**Background**

Operators of open-air sorting yards pick parcels and scrap off conveyors with light gantries. They run and repair these machines themselves and buy their own servo motors. They need a belt-driven linear axis, sold without a motor, that lies horizontally on the gantry frame and stands in rain, snow and grit from -10 to 40 °C. The maker is a small milling and turning shop that buys in its profiles and standard parts. About 200 axes a year are expected.

**Goals**

- Carry 20 kg over a 600 mm stroke, at 40 m/s² from rest.
- Reach 5.5 m/s on the return with an empty 5 kg gripper.
- Take 2,500 N toward the frame, 1,500 N away from it and 2,000 N sideways, centred on the load face.
- Return to a position within 0.1 mm.
- Run 10,000 km before the drive's bearings need changing.
- Let a yard fitter change belt, guide parts and bearings on site with hand tools and standard spares.

**Constraints**

- Size at most 1,200 x 155 x 105 mm without the motor; mass at most 13 kg, so that one person can lift it.
- The operator's geared motor weighs 5 kg and gives 23 N m at peak and up to 3,000 rpm. Its coupling takes a 14 h6 shaft with a 5 x 5 x 20 key. Its bell housing has a 32 mm spigot and four M4 screws on a 30 mm square.
- The gripper plate has nine M5 screws, in rows 91 mm apart along the stroke and 53.5 mm apart across it, and four 6 mm dowels on 163 x 107 mm.
- The frame holds the axis by DIN 508 slot nuts of size 6, in two rows 57 mm apart.
- Works cost at most €1,100. Tooling for the whole product at most €8,000. Two fitters assemble it.

---

## What the stroke and the motor demand

I allow 3.7 kg for the carriage and belt. With 20 kg on top, 40 m/s² takes 23.7 x 40 = 950 N. The empty return must reach 5.5 m/s in half the stroke: 5.5² / (2 x 0.3) = 50 m/s², or 8.7 x 50 = 435 N.

At 3,000 rpm, 5.5 m/s needs at least 110 mm a turn. Of the motor's 23 N m I keep 2 for idling, so 950 N allows at most 2π x 21 / 950 = 139 mm a turn. The drive must fall between these two.

## Where the drive sits, and what the carriage runs on

| Choice | Option | Result |
|---|---|---|
| Drive | Belt, motor on the carriage | (23.7 + 5) x 40 = 1,150 N, a fifth more at every start; cables move too |
| | **Circulating belt, fixed motor** | 950 N; chosen |
| Guide | Sliding pads | At a friction of 0.15, 2,500 N costs 375 N of drive force |
| | Ball rails | Commonly rated to about 5 m/s, and need regreasing outdoors |
| | **Sealed rollers outside the beam** | Fast, greased for life, standard spares; chosen |

The carriage straddles a hollow beam 940 mm long, 114 wide and 84 high. The working strand lies in a channel on top, and the return strand runs inside the beam. With a 250 mm carriage, 13 mm buffers and 1.5 mm wipers, the stroke is 940 - 250 - 26 - 3 = 661 mm.

## Belt and pulleys

A 5 mm pitch allows 22 to 27 teeth. I take 25: 125 mm a turn, and 6.25 m/s at 3,000 rpm. A 25 mm AT5 belt bears 1,050 N from rest and 580 N at 3,000 rpm. A 16 mm belt would bear 670 N from rest, which is too little.

The torque needed is 950 x 0.125 / 2π + 2 = 21 N m, against 23, before spinning up rollers, pulleys and motor. At 21 N m, the shaft's 11 mm core beside the outer keyway sees about 80 MPa in shear, where 316 yields at about 120; fatigue at the keyway is still to be worked out.

The belt is tensioned to 1,100 N. With the carriage at the drive end, one strand is 55 mm long and the other way round is 1,798 mm, so the short strand takes 97% of any change. It swings between 80 and 2,120 N; the reinforced cords are allowed 2,340 N.

Each pulley is a toothed ring on a steel hub in two sealed 20 x 37 x 9 bearings. At rest each bearing carries 1,100 N, and I estimate 15,000 km. A hand puller's jaws, up to 3 mm thick, must fit behind each bearing. A boss of 1.25 mm on the flange would leave them 0.45 mm; one of 4.25 mm leaves 4.25 - 0.8 = 3.45 mm. The housings are therefore 56 mm wide, and the upper end-plate screws stand 68 mm apart to pass them. The worst pull on a pulley is 2,119 + 1,069 = 3,190 N, at the drive end. The belt presses each housing against its end plate, so the housing screws carry none of this pull.

## Sixteen rollers on hard strips

Four fixed rollers on the foot carry the downward load: 2,500 / 4 = 625 N each. Four under the ledge carry the lift, 375 N each. Eight on the channel's outer walls take side load, four for each direction, 500 N each.

A crowned 35 mm steel roller running straight on the aluminium would press with about 480 MPa, and 6063-T6 starts to dent at about 340. So the rollers run on six strips of hard stainless steel, 13 x 1 mm, slid into slots and bonded. There 625 N gives about 740 MPa, and 780 with 100 N of preload; the strip yields at 1,200.

Half of the pins are eccentric by 0.5 mm. They take out the play, and a set screw then locks each one.

## Gripping and tensioning an open belt

An open belt can be changed without a special loop length. Each end lies between a toothed plate and a steel holder. Two M4 screws pass through the belt behind its fourth tooth, where 16.6 of 25 mm is left. An M5 screw draws the holder toward an anchor, with 4 mm of take-up at each end. Two lock screws in slots of the top plate then hold it.

## Rain and grit

A tight seal would drag and wear, so water may enter and must leave: the end plates have gutters, the housings weep slots and the beam a drain hole. Steel wipers stand 0.5 mm off the strips and push away snow and coarse dirt.

## Making 200 a year

The tooling limit allows an extrusion die for the beam. Die-casting tools for four different housing halves would break it, so these are milled. The pulley hub is the same at both ends.

| Pieces | Material | Process |
|---|---|---|
| Beam | aluminium 6063-T6 | extruded, sawn, ends milled and tapped, anodised |
| Track strips | stainless spring steel 301 | cut to length from strip |
| End plates, housing halves, carriage plates, anchors, clamp plates | aluminium 6061-T6 | milled, anodised |
| Pulley rings | aluminium 6061-T6 | sawn from toothed bar, bored, hard anodised |
| Hubs, flanges, shaft, pins, spacers | stainless steel 316 | turned, passivated; hub journals and shaft ground |
| Belt holders | stainless steel 316 | milled, passivated |
| Wipers | stainless steel 316 | laser-cut |

Bought: belt, 16 track rollers, four pulley bearings, buffers, keys, circlips, dowels and screws.

There are no cables or hoses. Limit switches, shock absorbers, drag chain and emergency stop belong to the gantry.

## Assembly and repair

1. Bond the strips into the beam.
2. Fit rollers and pins to the carriage plates, and join the plates.
3. Slide the carriage on, press each eccentric's roller to its strip and lock it; fit the wipers.
4. Close the housings round the pulleys, screw them to the end plates, and these to the beam.
5. Bond in the keyed shaft from the rear.
6. Feed the belt round, clamp both ends, tension at mid-stroke and lock.

That two fitters can build 200 a year isn't shown; a first axis has to be timed.

For new rollers, the fitter takes off the belt and one end plate (four M6 screws) and slides the carriage off. Each roller is held by one circlip.

For new pulley bearings, the fitter takes off the belt, the end plate and, at the drive end, the motor. A ball-ended key reaches the screw beside the drive shaft. The fitter then unscrews and opens the housing, draws the old bearings off with the puller, with a steel disc across the hollow idler hub, and taps the new ones on with a tube against the inner ring.

## Check against the brief

| Target | Verdict |
|---|---|
| Stroke 600 mm | Met: 661 mm |
| 20 kg at 40 m/s² | Belt force met by calculation: 1,050 / 23.7 = 44 m/s²; motor torque open until the buyer gives the motor's inertia; tipping under a tall load to be tested |
| 5.5 m/s, empty gripper | Met by calculation: 6.25 m/s; 580 / 8.7 = 67 m/s² left there |
| 2,500 / 1,500 / 2,000 N | Roller contact met by calculation; whole axis to be tested |
| Repeat within 0.1 mm | Missed if approached from both sides: the pulley gaps leave the teeth 0.2 mm of play. Needs zero-gap pulley rings, then a test |
| 10,000 km | Estimated 15,000 km for the pulley bearings at the resting pull; the mean pull in service is to be worked out, and the life to be tested |
| On-site repair | Met for belt, rollers and pulley bearings, which come off with a hand puller. Missed for strips, which are bonded. They need a sealant that beds them, keeps rain from under them and still lets them slide out; it has to be found and tested under load. The drive shaft, which the brief doesn't list, is bonded in and changed together with its pulley |
| Size | Met: 1,072 x 138 x 94 mm |
| Mass 13 kg | About 11.9 kg estimated; to be weighed |
| Motor, gripper and frame interfaces | Met, except that a motor spigot over 2 mm long would hit the bearing; the buyer must give its length |
| Outdoors, -10 to 40 °C | To be tested |
| Works cost €1,100 | Not costed; the common hub and standard spares serve it, milled housings don't. Quotes needed before release |
| Tooling €8,000 | Not costed; only the beam needs a large tool, whose die must be quoted |

Limits and open points:

- The beam shrinks more than the belt's cords in the cold. If that costs over 80 N, the short strand goes slack at peak force. The belt is therefore tensioned at the site's mean temperature. The loss must still be worked out from the cords' stiffness; if it is too great, the pretension must change.
- The holders' thin cheeks carry up to about 190 MPa, and 316 yields at about 205. They need a stronger stainless steel or more thickness; then the clamp needs a pull test.
- The buffers are for slow contact. A full load at 5.5 m/s would bring about 360 J, so the gantry's control must stop the carriage. In a power cut or a fault it can't, and absorbers on the end plates would let a tall load tip the carriage. So the buyer must be asked for shock absorbers on the gantry frame that meet the load at the height of its centre of mass, sized for 23.7 x 6.25² / 2 = 460 J plus the motor's push and spin. The answer isn't in yet.
- Fine dust still reaches the strips. If a grit test shows wear, the wipers need brushes.
- Off-centre loads need their own rating.
- The belt can be driven backward, so an upright axis would need a brake in the motor.

The model below still has the bonded strips, the pulley play and the 316 holders. I won't release it until they are changed and the open points settled.

design.py (build123d, millimetres) builds the pieces and their assembly, and ends with product, the parts list, where each made piece names the folder of its shop programs. Its other words: bodies: what moves as one, the first standing still; joins: how the copies of a body hold; joints: a tree, each at 0 in the pose drawn; stops: copies that meet at the end of a range; couples: gears, screws, belts and cables; order: each copy with the way it comes from, and how far; show: about six seconds of the product at work; stands: false if it is held, hung or bolted down; mounted: what a wall, door or bench holds; part_of: the larger machine; in_place: wound, tied or threaded where it sits; carries: the load of its use; yearly: how many are made in a year; spec: the ratings, loads, sizes and flows of such a product; aside: pushed off its place meanwhile; tools: tool points with their payload; tolerances: datums, sizes and fits that matter, by piece. Part 1 of 2:

FILE: design.py
"""Belt-driven linear axis with an outside roller guide, outdoor version, sold without a motor.

X runs along the beam from the drive end, Y across it, Z up from the underside of the foot.
"""
import math

from build123d import *


# Metric screws: pitch, tap drill, clearance hole, counterbore and its depth
PITCH = {2.5: 0.45, 3: 0.5, 4: 0.7, 5: 0.8, 6: 1}
CORE = {2.5: 2.05, 3: 2.5, 4: 3.3, 5: 4.2, 6: 5}
CLEAR = {2.5: 2.9, 3: 3.4, 4: 4.5, 5: 5.5, 6: 7}  # M6 is coarse: it meets extruded ports
CBORE = {3: 6.5, 4: 7.5, 5: 9, 6: 11}
SINK = {3: 3.3, 4: 4.4, 5: 6, 6: 6.5}
LEAD_IN = 0.4

# Beam; widths are from the middle
BEAM_L, BEAM_Y = 940, 57
FOOT_Z, FLANK_Y = 19.5, 40
LEDGE_Z0, LEDGE_Z1 = 54.5, 65.5
RIB_Y0, RIB_Y1, RIB_Z = 14, 24, 84
RIB_R_IN, RIB_R_OUT, EDGE_R, ROOT_R = 1.5, 2.5, 1, 1.5
GROOVE_Z0, GROOVE_Z1, GROOVE_DEPTH = 4.5, 11, 4  # takes the mounting clamps
TEE_Y = 28.5
TEE_NECK, TEE_W, TEE_LIP, TEE_DEPTH = 6.2, 11.5, 4.5, 9.5  # for DIN 508 slot nuts of size 6: head 10 x 4, neck 4 high
CHANNEL_Z, DECK_Z, WALL = 63, 25.5, 2.5  # floors of the belt channel and of the return room
TROUGH_Y, TROUGH_H, TROUGH_LIP, TROUGH_WALL = 13.5, 6, 3, 2  # leads a new belt's end from window to window
PORTS = [(34, 60), (43, 8)]  # the upper screws pass beside the pulley housings
PORT_SLIT, PORT_THREAD = 2.5, 18
PEG_PORT, PEG_PORT_D, PEG_DEPTH = (51, 61), 3.2, 7  # dowels between beam and end plate
DRAIN_X, DRAIN_Z, DRAIN_D = 876, 28, 4.5

# Track strips of hard-rolled stainless steel, slid into T-slots of the beam; a wicking adhesive beds them and keeps rain from under them
STRIP_W, STRIP_T, STRIP_GAP = 13, 1, 0.5
STRIP_MOUTH, STRIP_LIP, STRIP_PLAY = 11.6, 1, 0.2
STRIP_L, TRACK_DEPTH = BEAM_L - 2 * STRIP_GAP, STRIP_LIP + STRIP_PLAY

# Belt AT5, 25 wide, on pulleys of 25 teeth: 125 mm a turn
BELT_W, BELT_PITCH, TEETH = 25, 5, 25
BELT_UNDER = 0.5  # the belt is ordered slit to a minus tolerance, so that it runs freely between the flanges and enters the holders
BELT_BACK, TOOTH_H, TOOTH_TIP, TOOTH_FLANK = 1.5, 1.2, 2.5, 25  # AT5 tooth
PULLEY_R, GAP_PLAY = 19.3, 0.2
LEAD = TEETH * BELT_PITCH
BELT_FORCE = 1050  # N at peak, from rest; the twelve teeth in mesh bear 790 N at 1,000 rpm and 580 N at 3,000 rpm (6.25 m/s)
PRETENSION = 1100  # N; at peak force the short strand keeps 80 N or rises to 2,120 N, and the cords are allowed 2,340 N
AXIS_Z = 52.5
BELT_Z = AXIS_Z + PULLEY_R + BELT_BACK

# End plate and buffers
PLATE_T, PLATE_H, PLATE_CORNER = 12, 92.5, 6.5
WINDOW_L, WINDOW_W, WINDOW_Z = 29, 5, 19.5  # the strands pass above and below the pulley's axis
WINDOW_R, WINDOW_FLARE = 2, 1  # the flared mouth is wider and higher than the beam's trough
NOTCH_R = 3
GUTTER_W, GUTTER_DEPTH, GUTTER_Z = 6, 2, 5  # rain runs out of the belt channel and the beam's rooms to the notches
CROSS_GUTTER_L, CROSS_GUTTER_Z = 42, 24.5  # drains the return room on both sides of the trough
BUFFER_Y, BUFFER_Z = 41, 84.5
BUFFER_L, BUFFER_D, BUFFER_END_D, BUFFER_MOUTH = 13, 14, 11.5, 7.2
BUFFER_FLOOR = 2

# Pulley housings, about the pulley's axis; +X points to the end plate
CASE_IN, CASE_OUT, CASE_HALF, CASE_Y, CASE_EDGE, CASE_SEAM = 28, 26, 25, 28, 2, 0.3  # CASE_HALF is half the height, CASE_Y half the width
ROOM_R, ROOM_Y, STRAND_R = 21.7, 14.3, 17.2
MOUTH_L, MOUTH_FLARE = 3, 0.8  # lead-in for the belt's end
CASE_PIN_R, CASE_PIN_ANGLE, CASE_PIN_D, CASE_PIN_L = 25, 32, 5, 50
CASE_SCREW_Y, UPPER_SCREW_Z = 20, 21
LOWER_SCREW_Z, CASE_PEG_Y, CASE_PEG_Z = -20, 18, 5.5
WEEP_W, WEEP_DEPTH = 5, 2  # lets rain out
MOTOR_SQUARE, MOTOR_THREAD = 30, 7
PILOT_D = 32  # centres the bell housing; it is a lip 2 deep, which also holds the bearing in
LOCATOR_R, LOCATOR_D, LOCATOR_DEPTH = 19.5, 5, 1.2
DIMPLE_X, DIMPLE_Y, DIMPLE_D, DIMPLE_DEPTH = 23.5, 14, 2.5, 1.5
MAIN_BORE, MAIN_D, MAIN_W, MAIN_INNER = 20, 37, 9, 25.5  # sealed stainless bearing 6904, good for 15,000 km under the belt's pull
MAIN_Y, END_PLAY, JOURNAL_GRIP = 17, 0.2, 0.012  # leaves 3.45 behind each bearing for a puller's jaws; journals ground to 20 m5
RELIEF_DEPTH = 0.6  # clears the inner ring
PULLEY_X = (-PLATE_T - CASE_IN, BEAM_L + PLATE_T + CASE_IN)
HUB_Y = MAIN_Y + MAIN_W

# A pulley is a toothed aluminium ring pressed on a knurled steel hub; the bearings hold a flange against each side
PULLEY_W, HUB_D, HUB_GRIP, KNURL_L = 25.5, 24, 0.05, 8
FLANGE_D, FLANGE_T, FLANGE_BEVEL, FLANGE_BOSS_D, FLANGE_BORE = 42, 0.8, 0.3, 25, 20.1
FLANGE_H = MAIN_Y - PULLEY_W / 2

# Input shaft 14 h6 with a key DIN 6885 A 5 x 5 x 20; in the hub it is keyed and bonded, and its collar stops it
SHAFT_D, SHAFT_OUT, SHAFT_PLAY, SHAFT_EDGE = 14, 27.5, 0.01, 0.5
SHAFT_END = -CASE_Y - SHAFT_OUT
HUB_BORE = 14.1  # the shaft's end passes it freely, also with the ring and the bearings pressed on
BOND_GAP, COLLAR_D, COLLAR_T, COLLAR_SEAT_D = 0.03, 16, 2, 16.5  # the retaining compound alone bears 100 N m
KEY_W, KEY_H, KEY_L, KEY_SEAT, KEY_Y = 5, 5, 20, 3, -41.5
KEYWAY_W = KEY_W - 0.02  # P9: the keys sit tight in the shaft
HUB_KEY_H, HUB_KEY_L, HUB_KEY_SEAT, HUB_KEY_Y = 3, 40, 1.9, -2  # low key DIN 6885-3
HUB_KEYWAY, HUB_KEYWAY_R = 8.2, 0.25

# Carriage, about its middle
CAR_X, CAR_HALF, CAR_Y = 141, 125, 69
CAR_TOP, CAR_BOTTOM, CAR_T = 94, 18, 11
CAR_SEAM, CHEEK_Y = CAR_TOP - CAR_T, CAR_Y - CAR_T
TUNNEL_Y, TUNNEL_Z = 25.5, 85  # clears the ribs
EDGE_SCREW_X, EDGE_SCREW_Y, EDGE_THREAD = (28, 81.5, 120.5), 63, 11.5
CAR_PEG_X = 45
PEG_D, PEG_L = 4, 12
PEG_SLOT_W, PEG_SLOT_RUN = 4.02, 1  # the second dowel of each pair stands in a slot
CHEEK_RELIEF_L, CHEEK_RELIEF_H, CHEEK_RELIEF_R, CHEEK_RELIEF_DEPTH = 232, 16, 6, 1  # clears the top rollers
LOAD_X, LOAD_Y = 91, 53.5  # M5; the load's screws may go in 12.5 deep
LOAD_PIN_X, LOAD_PIN_D, LOAD_PIN_DEPTH = 81.5, 6, 7
LOAD_KEY_W, LOAD_KEY_DEPTH = 6, 3.5
LONG_KEY_X, LONG_KEY_L, CROSS_KEY_X, CROSS_KEY_L = 66, 19, 50, 21
ROW_Y = 7.5
LOCK_X, LOCK_TRAVEL, LOCK_W = 116.5, 9, 6
ANCHOR_SCREW_X = (70.5, 78)
ANCHOR_X0, ANCHOR_X1, ANCHOR_H, ANCHOR_R, ANCHOR_SUNK, ANCHOR_PLAY = 63.5, 81, 12, 3.5, 1.5, 0.05
WIPER_T, WIPER_GAP, TONGUE_GAP, WIPER_THREAD = 1.5, 0.8, 0.5, 6
WIPER_Y0, WIPER_Y1, WIPER_Z, LOWER_WIPER_Y, LOWER_WIPER_Z = 19, 61.5, 92.5, 64.5, 57
WIPER_TOP_SCREWS, WIPER_SIDE_SCREWS = [(29.5, 88.5), (53.5, 88.5)], [(61.5, 26), (61.5, 52)]

# Belt clamps: two screws draw the toothed plate through the belt onto the holder's cheeks, and its ears pull on the cheeks' ends
HOLDER_X0, HOLDER_X1, HOLDER_W, HOLDER_PLAY, HOLDER_EDGE, TENSION_Z = 85, 125, 27, 0.1, 0.3, 78.5
HOLDER_RELIEF_L, HOLDER_RELIEF_W, HOLDER_RELIEF_DEPTH = 14, 6, 9.5  # room for a load screw's tip
CLAMP_T, CLAMP_FLANK, CLAMP_R, SQUEEZE = 7.8, 30, 1.5, 0.1  # the cheeks fix how far the belt's back is squeezed
CLAMP_X0, CLAMP_RIM, EAR_RELIEF_R = HOLDER_X0 - BELT_PITCH, 2, 2  # the cheeks stand on the plate's rims
CLAMP_SCREW_X, CLAMP_SCREW_Y, BELT_HOLE_D = (HOLDER_X0 + HOLDER_X1) / 2, 7, 4.2  # M4 at 1.6 N m; the belt is punched behind its fourth tooth
CLAMP_GAPS = [CLAMP_X0 + BELT_PITCH * (k + 0.5) for k in range((HOLDER_X1 - CLAMP_X0) // BELT_PITCH)]

# Rollers and their pins; a pin's origin lies under its head
ROLLER_BORE, ROLLER_D, ROLLER_W, ROLLER_INNER, ROLLER_CROWN = 12, 35, 10, 18.5, 500  # sealed stainless track roller LR201
PRELOAD = 0.01  # the eccentrics press each roller onto its strip
PIN_X_IN, PIN_X_OUT = 59.5, 103.5
RECESS_D, RECESS_DEPTH, HEAD_D, HEAD_H, HEAD_EDGE = 21, 4.5, 15, 3.5, 0.7
SHANK_D, SHANK_L, SHANK_EDGE, PIN_HOLE_EDGE = 13.5, 6.2, 0.2, 0.3
SHANK_GRIP, SHANK_PLAY, STUD_PLAY, STUD_EDGE = 0.04, 0.015, 0.01, 0.3  # a fixed pin is pressed in, an eccentric turns freely (H7/g7)
SPACER_D, SPACER_BORE, SPACER_T = 17, 12.1, 4.5
BOSS_D, BOSS_STEP, BOSS_SHANK_L = 21, 0.5, SHANK_L + SPACER_T  # in the spacer's place, a boss of the plate guides each eccentric up to its roller
CLIP_T, CLIP_B, CLIP_LUG, CLIP_EYE = 1, 1.8, 3.3, 1.7  # circlip DIN 471 12 x 1
CLIP_GROOVE_D, CLIP_GROOVE_W, CLIP_PLAY, CLIP_LAND = 11.5, 1.1, 0.1, 1
THROW, THROW_SET = 0.5, 10  # eccentricity, and the angle at which the roller touches
SOCKET_AF, SOCKET_DEPTH, SOCKET_PILOT_D, SOCKET_PILOT_DEPTH = 4, 4, 4.1, 5.5
GRUB_L, GRUB_THREAD = 8, 10  # set screws that lock the eccentrics
LAND = CAR_T - RECESS_DEPTH
TOP_SEAT, SIDE_SEAT = CAR_TOP - RECESS_DEPTH, CAR_Y - RECESS_DEPTH
BEARING_END = LAND + SPACER_T + ROLLER_W
PIN_L = BEARING_END + CLIP_PLAY + CLIP_GROOVE_W + CLIP_LAND
LIFT, REACH = THROW * math.sin(math.radians(THROW_SET)), ROLLER_D / 2 - TRACK_DEPTH
FIXED_Y, FIXED_Z = RIB_Y1 + REACH, FOOT_Z + REACH
THROWN_Y, THROWN_Z = FIXED_Y + LIFT, LEDGE_Z0 - REACH - LIFT
TRACK_Y, TRACK_Z = SIDE_SEAT - BEARING_END + ROLLER_W / 2, TOP_SEAT - BEARING_END + ROLLER_W / 2

BELT_PHASE = (CAR_X + CLAMP_GAPS[0] - PULLEY_X[0]) % BELT_PITCH
BELT_L = 2 * (PULLEY_X[1] - PULLEY_X[0]) + LEAD - 2 * HOLDER_X0
TRAVEL = (BUFFER_L + WIPER_T + CAR_HALF - CAR_X, BEAM_L - BUFFER_L - WIPER_T - CAR_HALF - CAR_X)

PX, NX, PY, NY, PZ, NZ = (1, 0, 0), (-1, 0, 0), (0, 1, 0), (0, -1, 0), (0, 0, 1), (0, 0, -1)
BOTH = (-1, 1)
UP = (Align.CENTER, Align.CENTER, Align.MIN)
DOWN = (Align.CENTER, Align.CENTER, Align.MAX)


def both(*values):
    return sorted(s * v for v in values for s in BOTH)


# Hole patterns, each by the middle of its mouths
def beam_ports(x):
    return [(x, s * y, z) for y, z in PORTS for s in BOTH]


def beam_pegs(x):
    return [(x, s * PEG_PORT[0], PEG_PORT[1]) for s in BOTH]


def buffer_seats(x):
    return [(x, y, BUFFER_Z) for y in (-BUFFER_Y, 0, BUFFER_Y)]


def case_screws(x, z):
    return [(x, y, AXIS_Z + z) for y in both(CASE_SCREW_Y)]


def case_pegs(x, z0):
    return [(x, CASE_PEG_Y, z0 + z) for z in both(CASE_PEG_Z)]


def case_diagonal(y, slope):
    a = math.radians(CASE_PIN_ANGLE)
    return [(s * CASE_PIN_R * math.cos(a), y, s * slope * CASE_PIN_R * math.sin(a)) for s in BOTH]


def edge_screws(z, sides=BOTH):
    return [(x, s * EDGE_SCREW_Y, z) for s in sides for x in both(*EDGE_SCREW_X)[::s]]


def car_pegs(z, sides=BOTH):
    return [(x, s * EDGE_SCREW_Y, z) for s in sides for x in both(CAR_PEG_X)]


def row(xs, z):
    return [(x, y, z) for x in xs for y in both(ROW_Y)]


def clamp_screws(z):
    return [(CLAMP_SCREW_X, y, z) for y in both(CLAMP_SCREW_Y)]


def top_pins(y, z):
    return [(x, y, z) for x in both(PIN_X_IN, PIN_X_OUT)]


def side_pins(y):
    return [(x, y, FIXED_Z if abs(x) == PIN_X_OUT else THROWN_Z) for x in both(PIN_X_IN, PIN_X_OUT)]


def wiper_screws(x, spots, sides=BOTH):
    return [(x, s * y, z) for s in sides for y, z in spots]


MOTOR_HOLES = [(x, -CASE_Y, z) for x in both(MOTOR_SQUARE / 2) for z in both(MOTOR_SQUARE / 2)]
LOCATORS = [(-LOCATOR_R, -CASE_Y, 0), (0, -CASE_Y, -LOCATOR_R), (LOCATOR_R, -CASE_Y, 0)]
LOAD_HOLES = [(x, y, CAR_TOP) for x in (-LOAD_X, 0, LOAD_X) for y in (-LOAD_Y, 0, LOAD_Y)]
LOAD_PINS = [(x, y, CAR_TOP) for x in both(LOAD_PIN_X) for y in both(LOAD_Y)]
TOP_PINS = top_pins(-FIXED_Y, CAR_TOP) + top_pins(THROWN_Y, CAR_TOP)
TOP_GRUBS = top_pins(CAR_Y, CAR_SEAM + LAND / 2)
TOP_BOSSES, SIDE_BOSSES = top_pins(THROWN_Y, CAR_SEAM), side_pins(CHEEK_Y)[1:3]
SIDE_GRUBS = [(x, CHEEK_Y + LAND / 2, CAR_BOTTOM) for x in both(PIN_X_IN)]
TOP_GRUB_DEPTH, SIDE_GRUB_DEPTH = CAR_Y - THROWN_Y, THROWN_Z - CAR_BOTTOM
CROSS_THREAD, CASE_THREAD = 13, 10
# The strips' slots in the beam's section, each with its Y out of the beam: foot, ledge and rib of the near side, then of the far side
TRACKS = [Pos(s * y, z) * Rot(0, 0, s * turn) for s in BOTH for y, z, turn in ((TRACK_Y, FOOT_Z, 0), (TRACK_Y, LEDGE_Z0, 180), (RIB_Y1, TRACK_Z, -90))]


def facing(points, way):
    """Places whose Z points that way."""
    return [Location(Plane(origin=p, z_dir=way)) for p in points]


def sunk(points, way, depth):
    return [Vector(p) + Vector(way) * depth for p in points]


def drilled(points, way, d, depth):
    with Locations(*facing(points, way)):
        Cylinder(d / 2, depth, align=UP, mode=Mode.SUBTRACT)


def reamed(points, way, d, depth, edge=LEAD_IN):
    """A fitting hole with a lead-in."""
    drilled(points, way, d, depth)
    with Locations(*facing(points, way)):
        Cone(d / 2 + edge, d / 2, edge, align=UP, mode=Mode.SUBTRACT)


def peg_slot(grow):
    with BuildSketch() as slot:
        SlotCenterToCenter(PEG_SLOT_RUN, PEG_SLOT_W + 2 * grow)
    return slot.sketch


def pegged(pair, way):
    """A hole for the first dowel, and for the second a slot that points to the first."""
    hole, slot = pair
    reamed([hole], way, PEG_D, PEG_DEPTH)
    mouth = Plane(origin=slot, x_dir=Vector(slot) - Vector(hole), z_dir=way)
    extrude(mouth * peg_slot(0), PEG_DEPTH, dir=way, mode=Mode.SUBTRACT)
    loft([mouth * peg_slot(LEAD_IN), mouth.offset(LEAD_IN) * peg_slot(0)], ruled=True, mode=Mode.SUBTRACT)


def tapped(points, way, size, depth):
    """The thread, and the tap drill three pitches deeper."""
    drilled(points, way, size, depth)
    drilled(points, way, CORE[size], depth + 3 * PITCH[size])


def counterbored(points, way, size, depth):
    drilled(points, way, CLEAR[size], depth)
    drilled(points, way, CBORE[size], SINK[size])


def rounded(corners):
    """A sketch from its corners (u, v, radius)."""
    with BuildSketch() as sketch:
        with BuildLine():
            Polyline(*[c[:2] for c in corners], close=True)
        make_face()
        for radius in sorted({c[2] for c in corners} - {0}):
            spots = [c[:2] for c in corners if c[2] == radius]
            fillet([v for v in sketch.vertices() if any(math.dist((v.X, v.Y), s) < 1e-6 for s in spots)], radius)
    return sketch.sketch


def oblong(u0, u1, v0, v1, r):
    return [(u0, v0, r), (u1, v0, r), (u1, v1, r), (u0, v1, r)]


def whole(half):
    """The corners of one side, followed by their mirror image."""
    return half + [(-u, v, r) for u, v, r in reversed(half)]


def turned(outline):
    """The half section (radius, z) of a round piece."""
    return Plane.XZ * rounded([(r, z, 0) for r, z in outline])


def beam_section():
    neck, tee, small = TEE_NECK / 2, TEE_W / 2, 0.5
    groove_y = BEAM_Y - GROOVE_DEPTH
    outline = whole([
        (TEE_Y - neck, 0, small), (TEE_Y - neck, TEE_LIP, small), (TEE_Y - tee, TEE_LIP, small), (TEE_Y - tee, TEE_DEPTH, small),
        (TEE_Y + tee, TEE_DEPTH, small), (TEE_Y + tee, TEE_LIP, small), (TEE_Y + neck, TEE_LIP, small), (TEE_Y + neck, 0, small),
        (BEAM_Y, 0, small), (BEAM_Y, GROOVE_Z0, small), (groove_y, GROOVE_Z0, small), (groove_y, GROOVE_Z1, small), (BEAM_Y, GROOVE_Z1, small),
        (BEAM_Y, FOOT_Z, EDGE_R), (FLANK_Y, FOOT_Z, ROOT_R), (FLANK_Y, LEDGE_Z0, ROOT_R), (BEAM_Y, LEDGE_Z0, EDGE_R), (BEAM_Y, LEDGE_Z1, EDGE_R),
        (RIB_Y1, LEDGE_Z1, ROOT_R), (RIB_Y1, RIB_Z, RIB_R_OUT), (RIB_Y0, RIB_Z, RIB_R_IN), (RIB_Y0, CHANNEL_Z, EDGE_R)])
    (upper_y, upper_z), (lower_y, lower_z) = PORTS
    port_r, inner_y, deck_under = CORE[6] / 2, FLANK_Y - WALL, DECK_Z - WALL
    tee_in, tee_over = TEE_Y - tee - WALL, TEE_DEPTH + WALL
    seat, slot_end = TRACK_DEPTH + STRIP_T, STRIP_W / 2 + STRIP_PLAY
    ledge_in, foot_in = LEDGE_Z0 + seat + WALL, FOOT_Z - seat - WALL
    floor, roof = (AXIS_Z - WINDOW_Z + z for z in both(TROUGH_H / 2))
    lip_y, trough_out = TROUGH_Y - TROUGH_LIP, TROUGH_Y + TROUGH_WALL
    with BuildSketch() as side_rooms:
        add(rounded(oblong(RIB_Y0 + TROUGH_WALL, RIB_Y1 - seat - WALL, CHANNEL_Z, RIB_Z - WALL, EDGE_R)))
        add(rounded(oblong(upper_y + port_r + WALL, PEG_PORT[0] - PEG_D / 2 - WALL, ledge_in, LEDGE_Z1 - WALL, EDGE_R)))
        add(rounded(oblong(FLANK_Y, groove_y - WALL, tee_over, foot_in, EDGE_R)))
        with Locations(*PORTS):
            Circle(port_r)
        with Locations((upper_y + port_r + WALL / 2, ledge_in + PORT_SLIT / 2)):
            Rectangle(2 * WALL, PORT_SLIT)
        with Locations((lower_y, lower_z + port_r)):
            Rectangle(PORT_SLIT, 2 * WALL)
        with Locations(PEG_PORT):
            Circle(PEG_PORT_D / 2)
        mirror(about=Plane.YZ)
    strip_slot = rounded(whole([(STRIP_MOUTH / 2, 0, 0), (STRIP_MOUTH / 2, -STRIP_LIP, STRIP_PLAY), (slot_end, -STRIP_LIP, STRIP_PLAY), (slot_end, -seat, STRIP_PLAY)]))
    with BuildSketch() as section:
        add(rounded(outline))
        with Locations(*TRACKS):
            add(strip_slot, mode=Mode.SUBTRACT)
        add(side_rooms.sketch, mode=Mode.SUBTRACT)
        for room in (
            whole([(TROUGH_Y, floor, small), (TROUGH_Y, roof, small), (lip_y, roof, small), (lip_y, roof + TROUGH_WALL, small), (trough_out, roof + TROUGH_WALL, EDGE_R),
                   (trough_out, DECK_Z, EDGE_R), (inner_y, DECK_Z, ROOT_R), (inner_y, LEDGE_Z0, ROOT_R)]),
            oblong(-RIB_Y1 - 1, RIB_Y1 + 1, LEDGE_Z0 + WALL, CHANNEL_Z - WALL, EDGE_R),
            whole([(tee_in, WALL, EDGE_R), (tee_in, tee_over, EDGE_R), (inner_y, tee_over, EDGE_R), (inner_y, deck_under, EDGE_R),
                   (trough_out - WALL, deck_under, EDGE_R), (trough_out - WALL, floor - WALL, EDGE_R)]),
        ):
            add(rounded(room), mode=Mode.SUBTRACT)
    return section.sketch


def make_beam():
    with BuildPart() as beam:
        extrude(Plane.YZ * beam_section(), BEAM_L, dir=PX)
        for x, way in ((0, PX), (BEAM_L, NX)):
            drilled(beam_ports(x), way, 6, PORT_THREAD)
            drilled(beam_pegs(x), way, PEG_D, PEG_DEPTH)
        drilled([(DRAIN_X, -FLANK_Y, DRAIN_Z)], PY, DRAIN_D, WALL + ROOT_R)
    return beam.part


def make_track_strip():
    """Along Z. Under 625 N a roller presses on it with 740 MPa, and the strip yields at 1,200."""
    with BuildPart() as strip:
        Box(STRIP_W, STRIP_T, STRIP_L)
    return strip.part


END_PLATE_OUTLINE = whole([
    (TEE_Y - TEE_W / 2, 0, 0), (TEE_Y - TEE_W / 2, TEE_DEPTH, NOTCH_R), (TEE_Y + TEE_W / 2, TEE_DEPTH, NOTCH_R), (TEE_Y + TEE_W / 2, 0, 0),
    (BEAM_Y, 0, 0), (BEAM_Y, PLATE_H - PLATE_CORNER, 0), (BEAM_Y - PLATE_CORNER, PLATE_H, 0)])


def make_end_plate():
    """Its face toward the beam lies at x = 0. The notches let slot nuts into the foot."""
    with BuildPart() as plate:
        extrude(Plane.YZ * rounded(END_PLATE_OUTLINE), PLATE_T, dir=NX)
        with BuildSketch(Plane.YZ):
            with Locations(*[(0, AXIS_Z + z) for z in both(WINDOW_Z)]):
                RectangleRounded(WINDOW_L, WINDOW_W, WINDOW_R)
        extrude(amount=-PLATE_T, mode=Mode.SUBTRACT)
        chamfer([edge for mouth in plate.faces().sort_by(Axis.X)[-1].inner_wires() for edge in mouth.edges()], WINDOW_FLARE)
        with BuildSketch(Plane.YZ):  # gutters
            Rectangle(GUTTER_W, AXIS_Z + WINDOW_Z, align=(Align.CENTER, Align.MIN))
            Rectangle(2 * TEE_Y, GUTTER_Z, align=(Align.CENTER, Align.MIN))
            with Locations((0, CROSS_GUTTER_Z)):
                SlotOverall(CROSS_GUTTER_L, GUTTER_W)
        extrude(amount=-GUTTER_DEPTH, mode=Mode.SUBTRACT)
        counterbored(beam_ports(-PLATE_T), PX, 6, PLATE_T)
        counterbored(case_screws(0, LOWER_SCREW_Z), NX, 4, PLATE_T)
        drilled(case_screws(0, UPPER_SCREW_Z), NX, 3, PLATE_T)
        drilled(buffer_seats(0), NX, 4, PLATE_T)
        pegged(beam_pegs(0), NX)
        pegged(case_pegs(-PLATE_T, AXIS_Z), PX)
    return plate.part


STRAND_SLOT = [(0, STRAND_R, 0), (CASE_IN - MOUTH_L, STRAND_R, 0), (CASE_IN, STRAND_R - MOUTH_FLARE, 0),
               (CASE_IN, ROOM_R + MOUTH_FLARE, 0), (CASE_IN - MOUTH_L, ROOM_R, 0), (0, ROOM_R, 0)]


def housing_half(side, slope, screw_heads, shaft=False, motor=False):
    """Half a pulley housing, split at y = 0. slope: the diagonal of its dowels; the cross screws take the other."""
    way, back, skin = (0, side, 0), (0, -side, 0), side * CASE_Y
    with BuildPart() as half:
        with Locations(((CASE_IN - CASE_OUT) / 2, skin / 2, 0)):
            Box(CASE_IN + CASE_OUT, CASE_Y, 2 * CASE_HALF)
        chamfer(half.edges().filter_by(Axis.X).group_by(Axis.Z)[-1].sort_by(Axis.Y)[(side + 1) // 2], CASE_EDGE)
        chamfer(half.faces().sort_by(Axis((0, 0, 0), way))[0].edges(), CASE_SEAM)
        with BuildSketch(Plane.XZ):  # room for the pulley and both strands
            add(rounded(STRAND_SLOT))
            mirror(about=Plane.XZ)
            Circle(ROOM_R)
        extrude(amount=ROOM_Y, dir=way, mode=Mode.SUBTRACT)
        with Locations((0, 0, -ROOM_R)):
            Box(WEEP_W, 2 * WEEP_DEPTH, 2 * (CASE_HALF - ROOM_R), mode=Mode.SUBTRACT)
        seat, seat_depth = [(0, side * ROOM_Y, 0)], HUB_Y - ROOM_Y + (0 if motor else END_PLAY)
        reamed(seat, way, MAIN_D, seat_depth)
        if shaft:
            reamed([(0, skin, 0)], back, PILOT_D, CASE_Y - HUB_Y)  # the front pilot takes the bell housing; the rear one lets the shaft in
        else:
            drilled(seat, way, PILOT_D, seat_depth + RELIEF_DEPTH)
        if motor:
            tapped(MOTOR_HOLES, back, 4, MOTOR_THREAD)
            drilled(LOCATORS, back, LOCATOR_D, LOCATOR_DEPTH)
        reamed(case_diagonal(0, slope), way, CASE_PIN_D, CASE_Y)
        if screw_heads:
            counterbored(case_diagonal(skin, -slope), back, 4, CASE_Y)
        else:
            tapped(case_diagonal(0, -slope), way, 4, CROSS_THREAD)
        counterbored([(-CASE_OUT, side * CASE_SCREW_Y, UPPER_SCREW_Z)], PX, 3, CASE_IN + CASE_OUT)
        tapped([(CASE_IN, side * CASE_SCREW_Y, LOWER_SCREW_Z)], NX, 4, CASE_THREAD)
        if side > 0:
            reamed(case_pegs(CASE_IN, 0), NX, PEG_D, PEG_DEPTH)
        if slope > 0:
            drilled([(DIMPLE_X, side * DIMPLE_Y, CASE_HALF)], NZ, DIMPLE_D, DIMPLE_DEPTH)
    return half.part


DRIVE_FRONT = dict(side=-1, slope=1, screw_heads=False, shaft=True, motor=True)
DRIVE_REAR = dict(side=1, slope=1, screw_heads=True, shaft=True)
IDLER_FRONT = dict(side=1, slope=-1, screw_heads=False)
IDLER_REAR = dict(side=-1, slope=-1, screw_heads=True)


def make_drive_housing_front():
    return housing_half(**DRIVE_FRONT)


def make_drive_housing_rear():
    return housing_half(**DRIVE_REAR)


def make_idler_housing_front():
    return housing_half(**IDLER_FRONT)


def make_idler_housing_rear():
    return housing_half(**IDLER_REAR)


def tooth(base, way, tip, flank, extra=0.5):
    """An AT5 tooth or gap that stands on v = base and points along way; it runs on by extra behind its base."""
    root = tip / 2 + (TOOTH_H + extra) * math.tan(math.radians(flank))
    top, foot = base + way * TOOTH_H, base - way * extra
    return rounded([(-root, foot, 0), (root, foot, 0), (tip / 2, top, 0), (-tip / 2, top, 0)][::way])


def pulley_section():
    with BuildSketch() as section:
        Circle(PULLEY_R)
        with PolarLocations(0, TEETH):
            add(tooth(PULLEY_R, -1, TOOTH_TIP + GAP_PLAY, TOOTH_FLANK), mode=Mode.SUBTRACT)
    return section.sketch


def make_pulley():
    """The toothed ring, along Z."""
    with BuildPart() as pulley:
        extrude(pulley_section(), PULLEY_W / 2, both=True)
        for s in BOTH:
            reamed([(0, 0, s * PULLEY_W / 2)], (0, 0, -s), HUB_D, PULLEY_W)
    return pulley.part


HUB_KEYWAY_OUTLINE = whole([(KEY_W / 2, 0, 0), (KEY_W / 2, HUB_KEYWAY, HUB_KEYWAY_R)])


def make_pulley_hub():
    """Along Z, with the keyway toward +Y. The knurled band of the ring's seat and the collar's seat lie toward -Z."""
    with BuildPart() as hub:
        Cylinder((HUB_D + HUB_GRIP) / 2, PULLEY_W)
        chamfer(hub.edges().filter_by(GeomType.CIRCLE), LEAD_IN)
        Cylinder((MAIN_BORE + JOURNAL_GRIP) / 2, 2 * HUB_Y)
        ends = hub.edges().group_by(Axis.Z)
        chamfer(ends[0] + ends[-1], LEAD_IN)
        drilled([(0, 0, -HUB_Y)], PZ, COLLAR_SEAT_D, COLLAR_T)
        reamed([(0, 0, COLLAR_T - HUB_Y)], PZ, HUB_BORE, 2 * HUB_Y)
        reamed([(0, 0, HUB_Y)], NZ, HUB_BORE, 2 * HUB_Y)
        extrude(rounded(HUB_KEYWAY_OUTLINE), HUB_Y, both=True, mode=Mode.SUBTRACT)
    return hub.part


def make_pulley_flange():
    """Its face toward the belt lies at z = 0; the boss touches only the bearing's inner ring."""
    bore, boss, rim = FLANGE_BORE / 2, FLANGE_BOSS_D / 2, FLANGE_D / 2
    with BuildPart() as flange:
        revolve(turned([(bore, 0), (PULLEY_R, 0), (rim, FLANGE_BEVEL), (rim, FLANGE_T), (boss, FLANGE_T), (boss, FLANGE_H), (bore, FLANGE_H)]), Axis.Z)
    return flange.part


KEYWAYS = [(KEY_Y, KEY_L, KEY_SEAT), (HUB_KEY_Y, HUB_KEY_L, HUB_KEY_SEAT)]


def make_drive_shaft():
    """Along Z, with both keyways toward +Y; the motor's end is at +Z."""
    collar, seat, end = COLLAR_D / 2, (HUB_BORE - BOND_GAP) / 2, (SHAFT_D - SHAFT_PLAY) / 2
    with BuildPart() as shaft:
        revolve(turned([(0, -HUB_Y), (collar, -HUB_Y), (collar, COLLAR_T - HUB_Y), (seat, COLLAR_T - HUB_Y), (seat, HUB_Y), (end, HUB_Y), (end, -SHAFT_END), (0, -SHAFT_END)]), Axis.Z)
        ends = shaft.edges().filter_by(GeomType.CIRCLE).group_by(Axis.Z)
        chamfer(ends[0] + ends[-1], SHAFT_EDGE)
        for y, length, depth in KEYWAYS:
            with BuildSketch(Plane.XZ.offset(depth - SHAFT_D / 2)):
                with Locations((0, -y)):
                    SlotOverall(length, KEYWAY_W, rotation=90)
            extrude(amount=-KEY_H, mode=Mode.SUBTRACT)
    return shaft.part


def pin_bosses(points, way):
    """The tip touches only the roller's inner ring."""
    with Locations(*facing(points, way)):
        Cylinder(BOSS_D / 2, SPACER_T - BOSS_STEP, align=UP)
        Cylinder(SPACER_D / 2, SPACER_T, align=UP)


def make_top_plate():
    with BuildPart() as plate:
        with Locations((0, 0, CAR_SEAM)):
            Box(2 * CAR_HALF, 2 * CAR_Y, CAR_T, align=UP)
            Box(2 * CAR_HALF, 2 * TUNNEL_Y, TUNNEL_Z - CAR_SEAM, align=UP, mode=Mode.SUBTRACT)
        with BuildSketch(Plane.XY.offset(TUNNEL_Z)):  # the anchors bear on these pockets
            with Locations(*[(x, 0) for x in both((ANCHOR_X0 + ANCHOR_X1) / 2)]):
                RectangleRounded(ANCHOR_X1 - ANCHOR_X0 + 2 * ANCHOR_PLAY, BELT_W + 2 * ANCHOR_PLAY, ANCHOR_R)
        extrude(amount=ANCHOR_SUNK, mode=Mode.SUBTRACT)
        with BuildSketch(Plane.XY.offset(CAR_TOP)):  # keyways that locate the load
            with Locations(*[(x, 0) for x in both(LONG_KEY_X)]):
                SlotOverall(LONG_KEY_L, LOAD_KEY_W)
            with Locations(*[(x, 0) for x in both(CROSS_KEY_X)]):
                SlotOverall(CROSS_KEY_L, LOAD_KEY_W, rotation=90)
        extrude(amount=-LOAD_KEY_DEPTH, mode=Mode.SUBTRACT)
        for width, depth in ((LOCK_W, SINK[3]), (CLEAR[3], CAR_T)):
            with BuildSketch(Plane.XY.offset(CAR_TOP)):
                with Locations(*row(both(LOCK_X), 0)):
                    SlotCenterToCenter(LOCK_TRAVEL, width)
            extrude(amount=-depth, mode=Mode.SUBTRACT)
        pin_bosses(TOP_BOSSES, NZ)
        drilled(TOP_PINS, NZ, RECESS_D, RECESS_DEPTH)
        reamed(sunk(TOP_PINS, NZ, RECESS_DEPTH), NZ, SHANK_D, LAND + SPACER_T, PIN_HOLE_EDGE)
        counterbored(edge_screws(CAR_TOP), NZ, 4, CAR_T)
        counterbored(row(both(*ANCHOR_SCREW_X), CAR_TOP), NZ, 3, CAR_T)
        drilled(LOAD_HOLES, NZ, 5, CAR_T)
        reamed(LOAD_PINS, NZ, LOAD_PIN_D, LOAD_PIN_DEPTH)
        for s in BOTH:
            pegged(car_pegs(CAR_SEAM, [s]), PZ)
        drilled(TOP_GRUBS, NY, 4, TOP_GRUB_DEPTH)
        drilled(TOP_GRUBS, NY, CLEAR[4], TOP_GRUB_DEPTH - SHANK_D / 2 - GRUB_THREAD)
        for s in BOTH:
            tapped(wiper_screws(s * CAR_HALF, WIPER_TOP_SCREWS), (-s, 0, 0), 2.5, WIPER_THREAD)
    return plate.part


def make_side_plate():
    """The one at +Y; the other is the same piece turned round."""
    with BuildPart() as plate:
        with Locations((0, CHEEK_Y + CAR_T / 2, CAR_BOTTOM)):
            Box(2 * CAR_HALF, CAR_T, CAR_SEAM - CAR_BOTTOM, align=UP)
        pin_bosses(SIDE_BOSSES, NY)
        drilled(side_pins(CAR_Y), NY, RECESS_D, RECESS_DEPTH)
        reamed(side_pins(SIDE_SEAT), NY, SHANK_D, LAND + SPACER_T, PIN_HOLE_EDGE)
        with BuildSketch(Plane.XZ.offset(-CHEEK_Y)):
            with Locations((0, CAR_SEAM)):
                RectangleRounded(CHEEK_RELIEF_L, 2 * CHEEK_RELIEF_H, CHEEK_RELIEF_R)
        extrude(amount=-CHEEK_RELIEF_DEPTH, mode=Mode.SUBTRACT)
        tapped(edge_screws(CAR_SEAM, [1]), NZ, 4, EDGE_THREAD)
        reamed(car_pegs(CAR_SEAM, [1]), NZ, PEG_D, PEG_DEPTH)
        drilled(SIDE_GRUBS, PZ, 4, SIDE_GRUB_DEPTH)
        for s in BOTH:
            tapped(wiper_screws(s * CAR_HALF, WIPER_SIDE_SCREWS, [1]), (-s, 0, 0), 2.5, WIPER_THREAD)
    return plate.part


SHANK_R, STUD_R, GROOVE_Z = (SHANK_D - SHANK_PLAY) / 2, (ROLLER_BORE - STUD_PLAY) / 2, -BEARING_END - CLIP_PLAY


def pin_stud(shank_l):
    return turned([(0, -shank_l), (STUD_R, -shank_l), (STUD_R, GROOVE_Z), (CLIP_GROOVE_D / 2, GROOVE_Z), (CLIP_GROOVE_D / 2, GROOVE_Z - CLIP_GROOVE_W),
                   (STUD_R, GROOVE_Z - CLIP_GROOVE_W), (STUD_R, STUD_EDGE - PIN_L), (STUD_R - STUD_EDGE, -PIN_L), (0, -PIN_L)])


def pin_head(shank, shank_l):
    return turned([(0, HEAD_H), (HEAD_D / 2 - HEAD_EDGE, HEAD_H), (HEAD_D / 2, HEAD_H - HEAD_EDGE), (HEAD_D / 2, 0), (shank, 0),
                   (shank, SHANK_EDGE - shank_l), (shank - SHANK_EDGE, -shank_l), (0, -shank_l)])


def make_fixed_pin():
    with BuildPart() as pin:
        revolve(pin_head((SHANK_D + SHANK_GRIP) / 2, SHANK_L), Axis.Z)
        revolve(pin_stud(SHANK_L), Axis.Z)
    return pin.part


def make_eccentric_pin():
    """The stud lies off the shank toward +X. Nothing clamps it until its set screw does: 0.5 N m on the key presses the roller on with about 100 N."""
    with BuildPart() as pin:
        revolve(pin_head(SHANK_R, BOSS_SHANK_L), Axis.Z)
        revolve(Pos(THROW, 0) * pin_stud(BOSS_SHANK_L), Axis((THROW, 0, 0), PZ))
        with BuildSketch(Plane.XY.offset(HEAD_H)):
            RegularPolygon(SOCKET_AF / 2, 6, major_radius=False)
        extrude(amount=-SOCKET_DEPTH, mode=Mode.SUBTRACT)
        drilled([(0, 0, HEAD_H)], NZ, SOCKET_PILOT_D, SOCKET_PILOT_DEPTH)
    return pin.part


def make_roller_spacer():
    with BuildPart() as spacer:
        Cylinder(SPACER_D / 2, SPACER_T, align=UP)
        Cylinder(SPACER_BORE / 2, SPACER_T, align=UP, mode=Mode.SUBTRACT)
    return spacer.part


def tongue(middle, face, way):
    """The corners (along the face, off it) of a wiper's tongue that reaches into a strip's slot; way points out of the beam."""
    a, b = (middle + w for w in both(STRIP_MOUTH / 2 - TONGUE_GAP))
    root, tip = face + way * WIPER_GAP, face - way * (TRACK_DEPTH - TONGUE_GAP)
    return [(a, root, 0), (a, tip, 0), (b, tip, 0), (b, root, 0)][::way]


WIPER_OUTLINE = [
    (WIPER_Y0, WIPER_Z, EDGE_R), (WIPER_Y1, WIPER_Z, EDGE_R), (WIPER_Y1, LEDGE_Z1 + WIPER_GAP, EDGE_R), (RIB_Y1 + WIPER_GAP, LEDGE_Z1 + WIPER_GAP, EDGE_R),
    *[(y, z, r) for z, y, r in tongue(TRACK_Z, RIB_Y1, 1)], (RIB_Y1 + WIPER_GAP, RIB_Z + WIPER_GAP, RIB_R_OUT), (WIPER_Y0, RIB_Z + WIPER_GAP, EDGE_R)]
LOWER_WIPER_OUTLINE = [
    (FLANK_Y + WIPER_GAP, FOOT_Z + WIPER_GAP, ROOT_R), *tongue(TRACK_Y, FOOT_Z, 1), (LOWER_WIPER_Y, FOOT_Z + WIPER_GAP, EDGE_R), (LOWER_WIPER_Y, LOWER_WIPER_Z, EDGE_R),
    (BEAM_Y + WIPER_GAP, LOWER_WIPER_Z, EDGE_R), (BEAM_Y + WIPER_GAP, LEDGE_Z0 - WIPER_GAP, EDGE_R), *tongue(TRACK_Y, LEDGE_Z0, -1), (FLANK_Y + WIPER_GAP, LEDGE_Z0 - WIPER_GAP, ROOT_R)]


def wiper_plate(outline, screws):
    """Flat; it pushes snow and coarse dirt off the strips, without touching them."""
    with BuildPart() as wiper:
        extrude(rounded(outline), WIPER_T, dir=PZ)
        drilled([(u, v, 0) for u, v in screws], PZ, CLEAR[2.5], WIPER_T)
    return wiper.part


def make_wiper():
    return wiper_plate(WIPER_OUTLINE, WIPER_TOP_SCREWS)


def make_lower_wiper():
    return wiper_plate(LOWER_WIPER_OUTLINE, WIPER_SIDE_SCREWS)


ANCHOR_TOP = TUNNEL_Z + ANCHOR_SUNK
ANCHOR_OUTLINE = oblong(ANCHOR_X0, ANCHOR_X1, -BELT_W / 2, BELT_W / 2, ANCHOR_R)
CLAMP_OUTLINE = oblong(CLAMP_X0, HOLDER_X1, -HOLDER_W / 2, HOLDER_W / 2, CLAMP_R)
CLAMP_TOP = BELT_Z - BELT_BACK
CLAMP_BOTTOM = CLAMP_TOP - CLAMP_T
CLAMP_SEAT = CLAMP_BOTTOM + CLAMP_RIM


def make_belt_anchor():
    with BuildPart() as anchor:
        extrude(Plane.XY.offset(ANCHOR_TOP) * rounded(ANCHOR_OUTLINE), ANCHOR_H, dir=NZ)
        chamfer(anchor.edges().group_by(Axis.Z)[-1], LEAD_IN)
        drilled(row(ANCHOR_SCREW_X, ANCHOR_TOP), NZ, 3, ANCHOR_H)
        drilled([(ANCHOR_X1, 0, TENSION_Z)], NX, 5, ANCHOR_X1 - ANCHOR_X0)
    return anchor.part


def make_belt_holder():
    """It presses on the belt's back; the tension screw draws it toward the anchor."""
    length = HOLDER_X1 - HOLDER_X0
    with BuildPart() as holder:
        with Locations((HOLDER_X0 + length / 2, 0, CLAMP_SEAT)):
            Box(length, HOLDER_W, TUNNEL_Z - CLAMP_SEAT, align=UP)
            Box(length, BELT_W + HOLDER_PLAY, BELT_Z - SQUEEZE - CLAMP_SEAT, align=UP, mode=Mode.SUBTRACT)
        chamfer(holder.edges().filter_by(Axis.X).group_by(Axis.Z)[0].sort_by(Axis.Y)[1:3], HOLDER_EDGE)
        counterbored([(HOLDER_X1, 0, TENSION_Z)], NX, 5, length)
        with BuildSketch(Plane.XY.offset(TUNNEL_Z)):
            with Locations((HOLDER_X0, 0)):
                SlotOverall(2 * HOLDER_RELIEF_L, HOLDER_RELIEF_W)
        extrude(amount=-HOLDER_RELIEF_DEPTH, mode=Mode.SUBTRACT)
        drilled(row([LOCK_X], TUNNEL_Z), NZ, 3, TUNNEL_Z - BELT_Z + SQUEEZE)
        drilled(clamp_screws(TUNNEL_Z), NZ, 4, TUNNEL_Z - BELT_Z + SQUEEZE)
    return holder.part


def make_clamp_plate():
    """It grips eight teeth of the belt from below, as the belt makers' AT5 plates do; the belt's end may run on between the ears."""
    with BuildPart() as plate:
        extrude(Plane.XY.offset(CLAMP_TOP) * rounded(CLAMP_OUTLINE), CLAMP_T, dir=NZ)
        with BuildSketch(Plane.XZ):
            with Locations(*[(x, 0) for x in CLAMP_GAPS]):
                add(tooth(CLAMP_TOP, -1, TOOTH_TIP, CLAMP_FLANK))
        extrude(amount=BELT_W, both=True, mode=Mode.SUBTRACT)
        with BuildSketch(Plane.XY.offset(CLAMP_TOP)):  # rebates for the holder's cheeks, relieved at the ears
            add(rounded(oblong(HOLDER_X0, HOLDER_X1, BELT_W / 2, HOLDER_W / 2, 0)))
            with Locations((HOLDER_X0 + EAR_RELIEF_R, BELT_W / 2)):
                Circle(EAR_RELIEF_R)
            mirror(about=Plane.XZ)
        extrude(amount=CLAMP_TOP - CLAMP_SEAT, dir=NZ, mode=Mode.SUBTRACT)
        counterbored(clamp_screws(CLAMP_BOTTOM), PZ, 4, CLAMP_T)
    return plate.part


# Bought pieces
def belt_inside():
    """The toothed side of the loop about its middle, from the top of the drive pulley."""
    span, tip = PULLEY_X[1] - PULLEY_X[0], TOOTH_TIP / 2
    root = tip + TOOTH_H * math.tan(math.radians(TOOTH_FLANK))
    points = []
    for k in range(2 * span // BELT_PITCH + TEETH):
        lower, run = divmod(BELT_PHASE + k * BELT_PITCH, span + LEAD / 2)
        wrap, way = max(run - span, 0) * math.tau / LEAD, -1 if lower else 1
        foot = math.sqrt(PULLEY_R**2 - root**2) if wrap else PULLEY_R
        for u, v in ((-root, foot), (-tip, PULLEY_R - TOOTH_H), (tip, PULLEY_R - TOOTH_H), (root, foot)):
            points.append((way * (min(run, span) - span / 2 + u * math.cos(wrap) + v * math.sin(wrap)), way * (v * math.cos(wrap) - u * math.sin(wrap))))
    return points


def make_belt():
    with BuildSketch() as back:
        SlotCenterToCenter(PULLEY_X[1] - PULLEY_X[0], 2 * (PULLEY_R + BELT_BACK))
    loop = Face(back.wire(), [Wire.make_polygon(belt_inside())])
    with BuildPart() as belt:
        extrude(Pos(sum(PULLEY_X) / 2, BELT_W / 2, AXIS_Z) * Rot(90, 0, 0) * loop, BELT_W, dir=NY, clean=False)
        drilled([(CAR_X + s * x, y, z) for s in BOTH for x, y, z in clamp_screws(BELT_Z)], NZ, BELT_HOLE_D, BELT_BACK + TOOTH_H)
    return belt.part


def make_buffer():
    r, end, mouth = BUFFER_D / 2, BUFFER_END_D / 2, BUFFER_MOUTH / 2
    with BuildPart() as buffer:
        with BuildSketch(Plane.XZ):
            with BuildLine():
                ThreePointArc((end, 0), (r, BUFFER_L / 2), (end, BUFFER_L))
                Polyline((end, BUFFER_L), (mouth, BUFFER_L), (mouth, BUFFER_FLOOR), (CLEAR[4] / 2, BUFFER_FLOOR), (CLEAR[4] / 2, 0), (end, 0))
            make_face()
        revolve(axis=Axis.Z)
    return buffer.part


def make_inner_ring(bore, d, width):
    with BuildPart() as ring:
        Cylinder(d / 2, width, align=UP)
        Cylinder(bore / 2, width, align=UP, mode=Mode.SUBTRACT)
    return ring.part


def make_outer_ring(inner, d, width, crown=None):
    """With the balls and both seals, which lie 0.3 below its faces. A track roller's tread is crowned."""
    rim, seal = d / 2 - (d - inner) / 6, inner / 2 + 0.05
    edge = d / 2 - (width**2 / 8 / crown if crown else 0)
    with BuildPart() as ring:
        with BuildSketch(Plane.XZ):
            with BuildLine():
                Polyline((edge, width), (rim, width), (rim, width - 0.3), (seal, width - 0.3), (seal, 0.3), (rim, 0.3), (rim, 0), (edge, 0))
                if crown:
                    ThreePointArc((edge, 0), (d / 2, width / 2), (edge, width))
                else:
                    Line((edge, 0), (edge, width))
            make_face()
        revolve(axis=Axis.Z)
    return ring.part


def make_circlip():
    r, gap = CLIP_GROOVE_D / 2, 2.5
    with BuildPart() as clip:
        with BuildSketch():
            with Locations((0, -CLIP_B / 4)):
                Circle(r + 0.75 * CLIP_B)
            with PolarLocations(r + CLIP_LUG - CLIP_EYE, 2, start_angle=70, angular_range=80):
                Circle(CLIP_EYE)
                Circle(CLIP_EYE / 2, mode=Mode.SUBTRACT)
            Circle(r, mode=Mode.SUBTRACT)
            with Locations((0, r)):
                Rectangle(gap, r, mode=Mode.SUBTRACT)
        extrude(amount=CLIP_T)
    return clip.part


def make_key(length, height):
    with BuildPart() as key:
        with BuildSketch():
            SlotOverall(length, KEY_W, rotation=90)
        extrude(amount=height)
    return key.part


def make_dowel(d, length):
    with BuildPart() as dowel:
        Cylinder(d / 2, length, align=UP)
        chamfer(dowel.edges().filter_by(GeomType.CIRCLE), d / 10)
    return dowel.part


def make_cap_screw(size, length):
    head, socket = {3: (5.5, 2.5), 4: (7, 3), 5: (8.5, 4), 6: (10, 5)}[size]
    with BuildPart() as screw:
        Cylinder(head / 2, size, align=UP)
        Cylinder(size / 2, length, align=DOWN)
        chamfer(screw.edges().sort_by(Axis.Z)[-1], 0.1 * size)
        chamfer(screw.edges().sort_by(Axis.Z)[0], 0.12 * size)
        with BuildSketch(Plane.XY.offset(size)):
            RegularPolygon(socket / 2, 6, major_radius=False)
        extrude(amount=-0.55 * size, mode=Mode.SUBTRACT)
    return screw.part


def make_button_screw(size, length):
    r, height, socket = 2.35, 1.4, 1.5
    with BuildPart() as screw:
        with BuildSketch(Plane.XZ):
            with BuildLine():
                Polyline((0.4 * r, height), (0, height), (0, -length), (size / 2 - 0.3, -length), (size / 2, 0.3 - length), (size / 2, 0), (r, 0), (r, 0.2))
                RadiusArc((r, 0.2), (0.4 * r, height), -1.1 * r)
            make_face()
        revolve(axis=Axis.Z)
        with BuildSketch(Plane.XY.offset(height)):
            RegularPolygon(socket / 2, 6, major_radius=False)
        extrude(amount=-0.9, mode=Mode.SUBTRACT)
    return screw.part


def make_set_screw():
    with BuildPart() as screw:
        Cylinder(2, GRUB_L, align=DOWN)
        chamfer(screw.edges().sort_by(Axis.Z)[0], 0.48)
        with BuildSketch():
            RegularPolygon(1, 6, major_radius=False)
        extrude(amount=-2.3, mode=Mode.SUBTRACT)
    return screw.part


# Where the groups stand
CARRIAGE = Pos(CAR_X, 0, 0)
CAR_TURNS = [CARRIAGE * Rot(0, 0, 180), CARRIAGE]  # drive end or near side, then idler end or far side
ENDS = [Location(), Pos(BEAM_L, 0, 0) * Rot(0, 0, 180)]
CASES = [end * Pos(PULLEY_X[0], 0, AXIS_Z) for end in ENDS]
SPINDLES = [Pos(x, 0, AXIS_Z) * Rot(90, 0, 0) for x in PULLEY_X]  # Z toward the motor, Y toward the keys
STRIPS = [Pos(BEAM_L / 2, 0, 0) * Location(Plane.YZ) * track * Pos(0, -TRACK_DEPTH - STRIP_T / 2) for track in TRACKS]

def pin_place(point, way, toward=None):
    """toward: the way in which an eccentric pushes its roller."""
    a = math.radians(THROW_SET)
    throw = Vector(math.copysign(math.cos(a), point[0]), 0, 0) + Vector(toward) * math.sin(a) if toward else Vector(PX)
    return CARRIAGE * Location(Plane(origin=point, x_dir=throw, z_dir=way))


FIXED = [pin_place(p, PZ) for p in top_pins(-FIXED_Y, TOP_SEAT)] + [pin_place(p, (0, s, 0)) for s in BOTH for p in side_pins(s * SIDE_SEAT)[::3]]
THROWN = [pin_place(p, PZ, NY) for p in top_pins(THROWN_Y, TOP_SEAT)] + [pin_place(p, (0, s, 0), PZ) for s in BOTH for p in side_pins(s * SIDE_SEAT)[1:3]]
STUDS = FIXED + [place * Pos(THROW, 0, 0) for place in THROWN]
ROLLERS = [stud * Pos(0, 0, -BEARING_END) for stud in STUDS]
FLANGES = [spindle * Rot(turn, 0, 0) * Pos(0, 0, PULLEY_W / 2) for spindle in SPINDLES for turn in (0, 180)]
MAIN_SEATS = [spindle * Pos(0, 0, z) for spindle in SPINDLES for z in (MAIN_Y, -HUB_Y)]
WIPERS = [CARRIAGE * Location(Plane(origin=(end * (CAR_HALF + WIPER_T / 2) - side * WIPER_T / 2, 0, 0), x_dir=(0, side, 0), z_dir=(side, 0, 0))) for end in BOTH for side in BOTH]


def on(places, points, way):
    """Places for screws and pins at these points of each group, with their Z that way."""
    return [place * spot for place in places for spot in facing(points, way)]


if __name__ == "__main__":
    end_plate, side_plate, strip, buffer = make_end_plate(), make_side_plate(), make_track_strip(), make_buffer()
    pulley, hub, flange = make_pulley(), make_pulley_hub(), make_pulley_flange()
    fixed_pin, eccentric_pin, spacer, circlip = make_fixed_pin(), make_eccentric_pin(), make_roller_spacer(), make_circlip()
    wiper, lower_wiper = make_wiper(), make_lower_wiper()
    anchor, holder, clamp_plate = make_belt_anchor(), make_belt_holder(), make_clamp_plate()
    main_inner, main_outer = make_inner_ring(MAIN_BORE, MAIN_INNER, MAIN_W), make_outer_ring(MAIN_INNER, MAIN_D, MAIN_W)
    roll_inner, roll_outer = make_inner_ring(ROLLER_BORE, ROLLER_INNER, ROLLER_W), make_outer_ring(ROLLER_INNER, ROLLER_D + 2 * PRELOAD, ROLLER_W, ROLLER_CROWN)
    peg, case_pin = make_dowel(PEG_D, PEG_L), make_dowel(CASE_PIN_D, CASE_PIN_L)
    m3x12, m4x10, m4x16, m4x35 = make_cap_screw(3, 12), make_cap_screw(4, 10), make_cap_screw(4, 16), make_cap_screw(4, 35)
    m3x60, m5x50, m6x20 = make_cap_screw(3, 60), make_cap_screw(5, 50), make_cap_screw(6, 20)
    button, grub = make_button_screw(2.5, 6), make_set_screw()
    cross_y = CASE_Y - SINK[4]
    assembly = Compound(children=[
        Location() * make_beam(),  # Beam-1
        *[place * strip for place in STRIPS],  # Track strip
        *[place * end_plate for place in ENDS],  # End plate
        *[place * m6x20 for place in on(ENDS, beam_ports(SINK[6] - PLATE_T), NX)],  # End plate screw, thread lock
        *[place * peg for place in on(ENDS, beam_pegs(-PEG_L / 2), PX)],  # Beam dowel
        *[place * buffer for place in on(ENDS, buffer_seats(0), PX)],  # Buffer
        *[place * m4x10 for place in on(ENDS, buffer_seats(BUFFER_FLOOR), PX)],  # Buffer screw, thread lock
        CASES[0] * make_drive_housing_front(),  # Drive housing front-1
        CASES[0] * make_drive_housing_rear(),  # Drive housing rear-1
        CASES[1] * make_idler_housing_front(),  # Idler housing front-1
        CASES[1] * make_idler_housing_rear(),  # Idler housing rear-1
        *[place * case_pin for case, s in zip(CASES, (1, -1)) for place in on([case], case_diagonal(-CASE_PIN_L / 2, s), PY)],  # Housing dowel
        *[place * m4x35 for case, s in zip(CASES, (1, -1)) for place in on([case], case_diagonal(s * cross_y, -s), (0, s, 0))],  # Housing cross screw, thread lock
        *[place * peg for place in on(ENDS, case_pegs(-PLATE_T - PEG_L / 2, AXIS_Z), PX)],  # Plate dowel
        *[place * m3x60 for place in on(ENDS, case_screws(PULLEY_X[0] - CASE_OUT + SINK[3], UPPER_SCREW_Z), NX)],  # Upper housing screw, thread lock
        *[place * m4x16 for place in on(ENDS, case_screws(-SINK[4], LOWER_SCREW_Z), PX)],  # Lower housing screw, thread lock
        *[place * Rot(0, 0, -BELT_PHASE * 360 / LEAD) * pulley for place in SPINDLES],  # Pulley
        *[place * hub for place in SPINDLES],  # Pulley hub
        *[place * flange for place in FLANGES],  # Pulley flange
        *[place * main_inner for place in MAIN_SEATS],  # Pulley bearing inner ring
        *[place * main_outer for place in MAIN_SEATS],  # Pulley bearing outer ring
        SPINDLES[0] * make_drive_shaft(),  # Drive shaft-1
        CASES[0] * Pos(0, KEY_Y, SHAFT_D / 2 - KEY_SEAT) * make_key(KEY_L, KEY_H),  # Shaft key-1
        CASES[0] * Pos(0, HUB_KEY_Y, SHAFT_D / 2 - HUB_KEY_SEAT) * make_key(HUB_KEY_L, HUB_KEY_H),  # Pulley key-1
        Location() * make_belt(),  # Toothed belt-1
        CARRIAGE * make_top_plate(),  # Carriage top plate-1
        *[place * side_plate for place in CAR_TURNS],  # Carriage side plate
        *[place * m4x16 for place in on([CARRIAGE], edge_screws(CAR_TOP - SINK[4]), PZ)],  # Side plate screw, thread lock
        *[place * peg for place in on([CARRIAGE], car_pegs(CAR_SEAM - PEG_L / 2), PZ)],  # Side plate dowel
        *[place * fixed_pin for place in FIXED],  # Fixed pin
        *[place * eccentric_pin for place in THROWN],  # Eccentric pin
        *[place * Pos(0, 0, -LAND - SPACER_T) * spacer for place in FIXED],  # Roller spacer
        *[place * roll_inner for place in ROLLERS],  # Roller bearing inner ring
        *[place * roll_outer for place in ROLLERS],  # Roller bearing outer ring
        *[place * Pos(0, 0, GROOVE_Z - CLIP_T) * circlip for place in STUDS],  # Roller circlip
        *[place * grub for place in on([CARRIAGE], sunk(TOP_GRUBS, NY, TOP_GRUB_DEPTH - SHANK_R - GRUB_L), PY)],  # Eccentric set screw, thread lock
        *[place * grub for place in on(CAR_TURNS, sunk(SIDE_GRUBS, PZ, SIDE_GRUB_DEPTH - SHANK_R - GRUB_L), NZ)],  # Eccentric set screw, thread lock
        *[place * wiper for place in WIPERS],  # Wiper
        *[place * lower_wiper for place in WIPERS],  # Lower wiper
        *[place * button for place in on(CAR_TURNS, wiper_screws(CAR_HALF + WIPER_T, WIPER_TOP_SCREWS + WIPER_SIDE_SCREWS), PX)],  # Wiper screw, thread lock
        *[place * anchor for place in CAR_TURNS],  # Belt anchor
        *[place * m3x12 for place in on(CAR_TURNS, row(ANCHOR_SCREW_X, CAR_TOP - SINK[3]), PZ)],  # Anchor screw, thread lock
        *[place * holder for place in CAR_TURNS],  # Belt holder
        *[place * clamp_plate for place in CAR_TURNS],  # Belt clamp plate
        *[place * m4x10 for place in on(CAR_TURNS, clamp_screws(CLAMP_BOTTOM + SINK[4]), NZ)],  # Belt clamp screw, thread lock
        *[place * m5x50 for place in on(CAR_TURNS, [(HOLDER_X1 - SINK[5], 0, TENSION_Z)], PX)],  # Tension screw, thread lock
        *[place * m3x12 for place in on(CAR_TURNS, row([LOCK_X], CAR_TOP - SINK[3]), PZ)],  # Holder lock screw, thread lock
    ])


def copies(piece, *numbers):
    return [f"{piece}-{n}" for n in numbers]


def first(piece, count):
    return copies(piece, *range(1, count + 1))


def all_of(counts):
    return [name for piece, count in counts.items() for name in first(piece, count)]


def share(piece, count, k):
    """The copies of the k-th group, of which each has count."""
    return copies(piece, *range(k * count + 1, (k + 1) * count + 1))
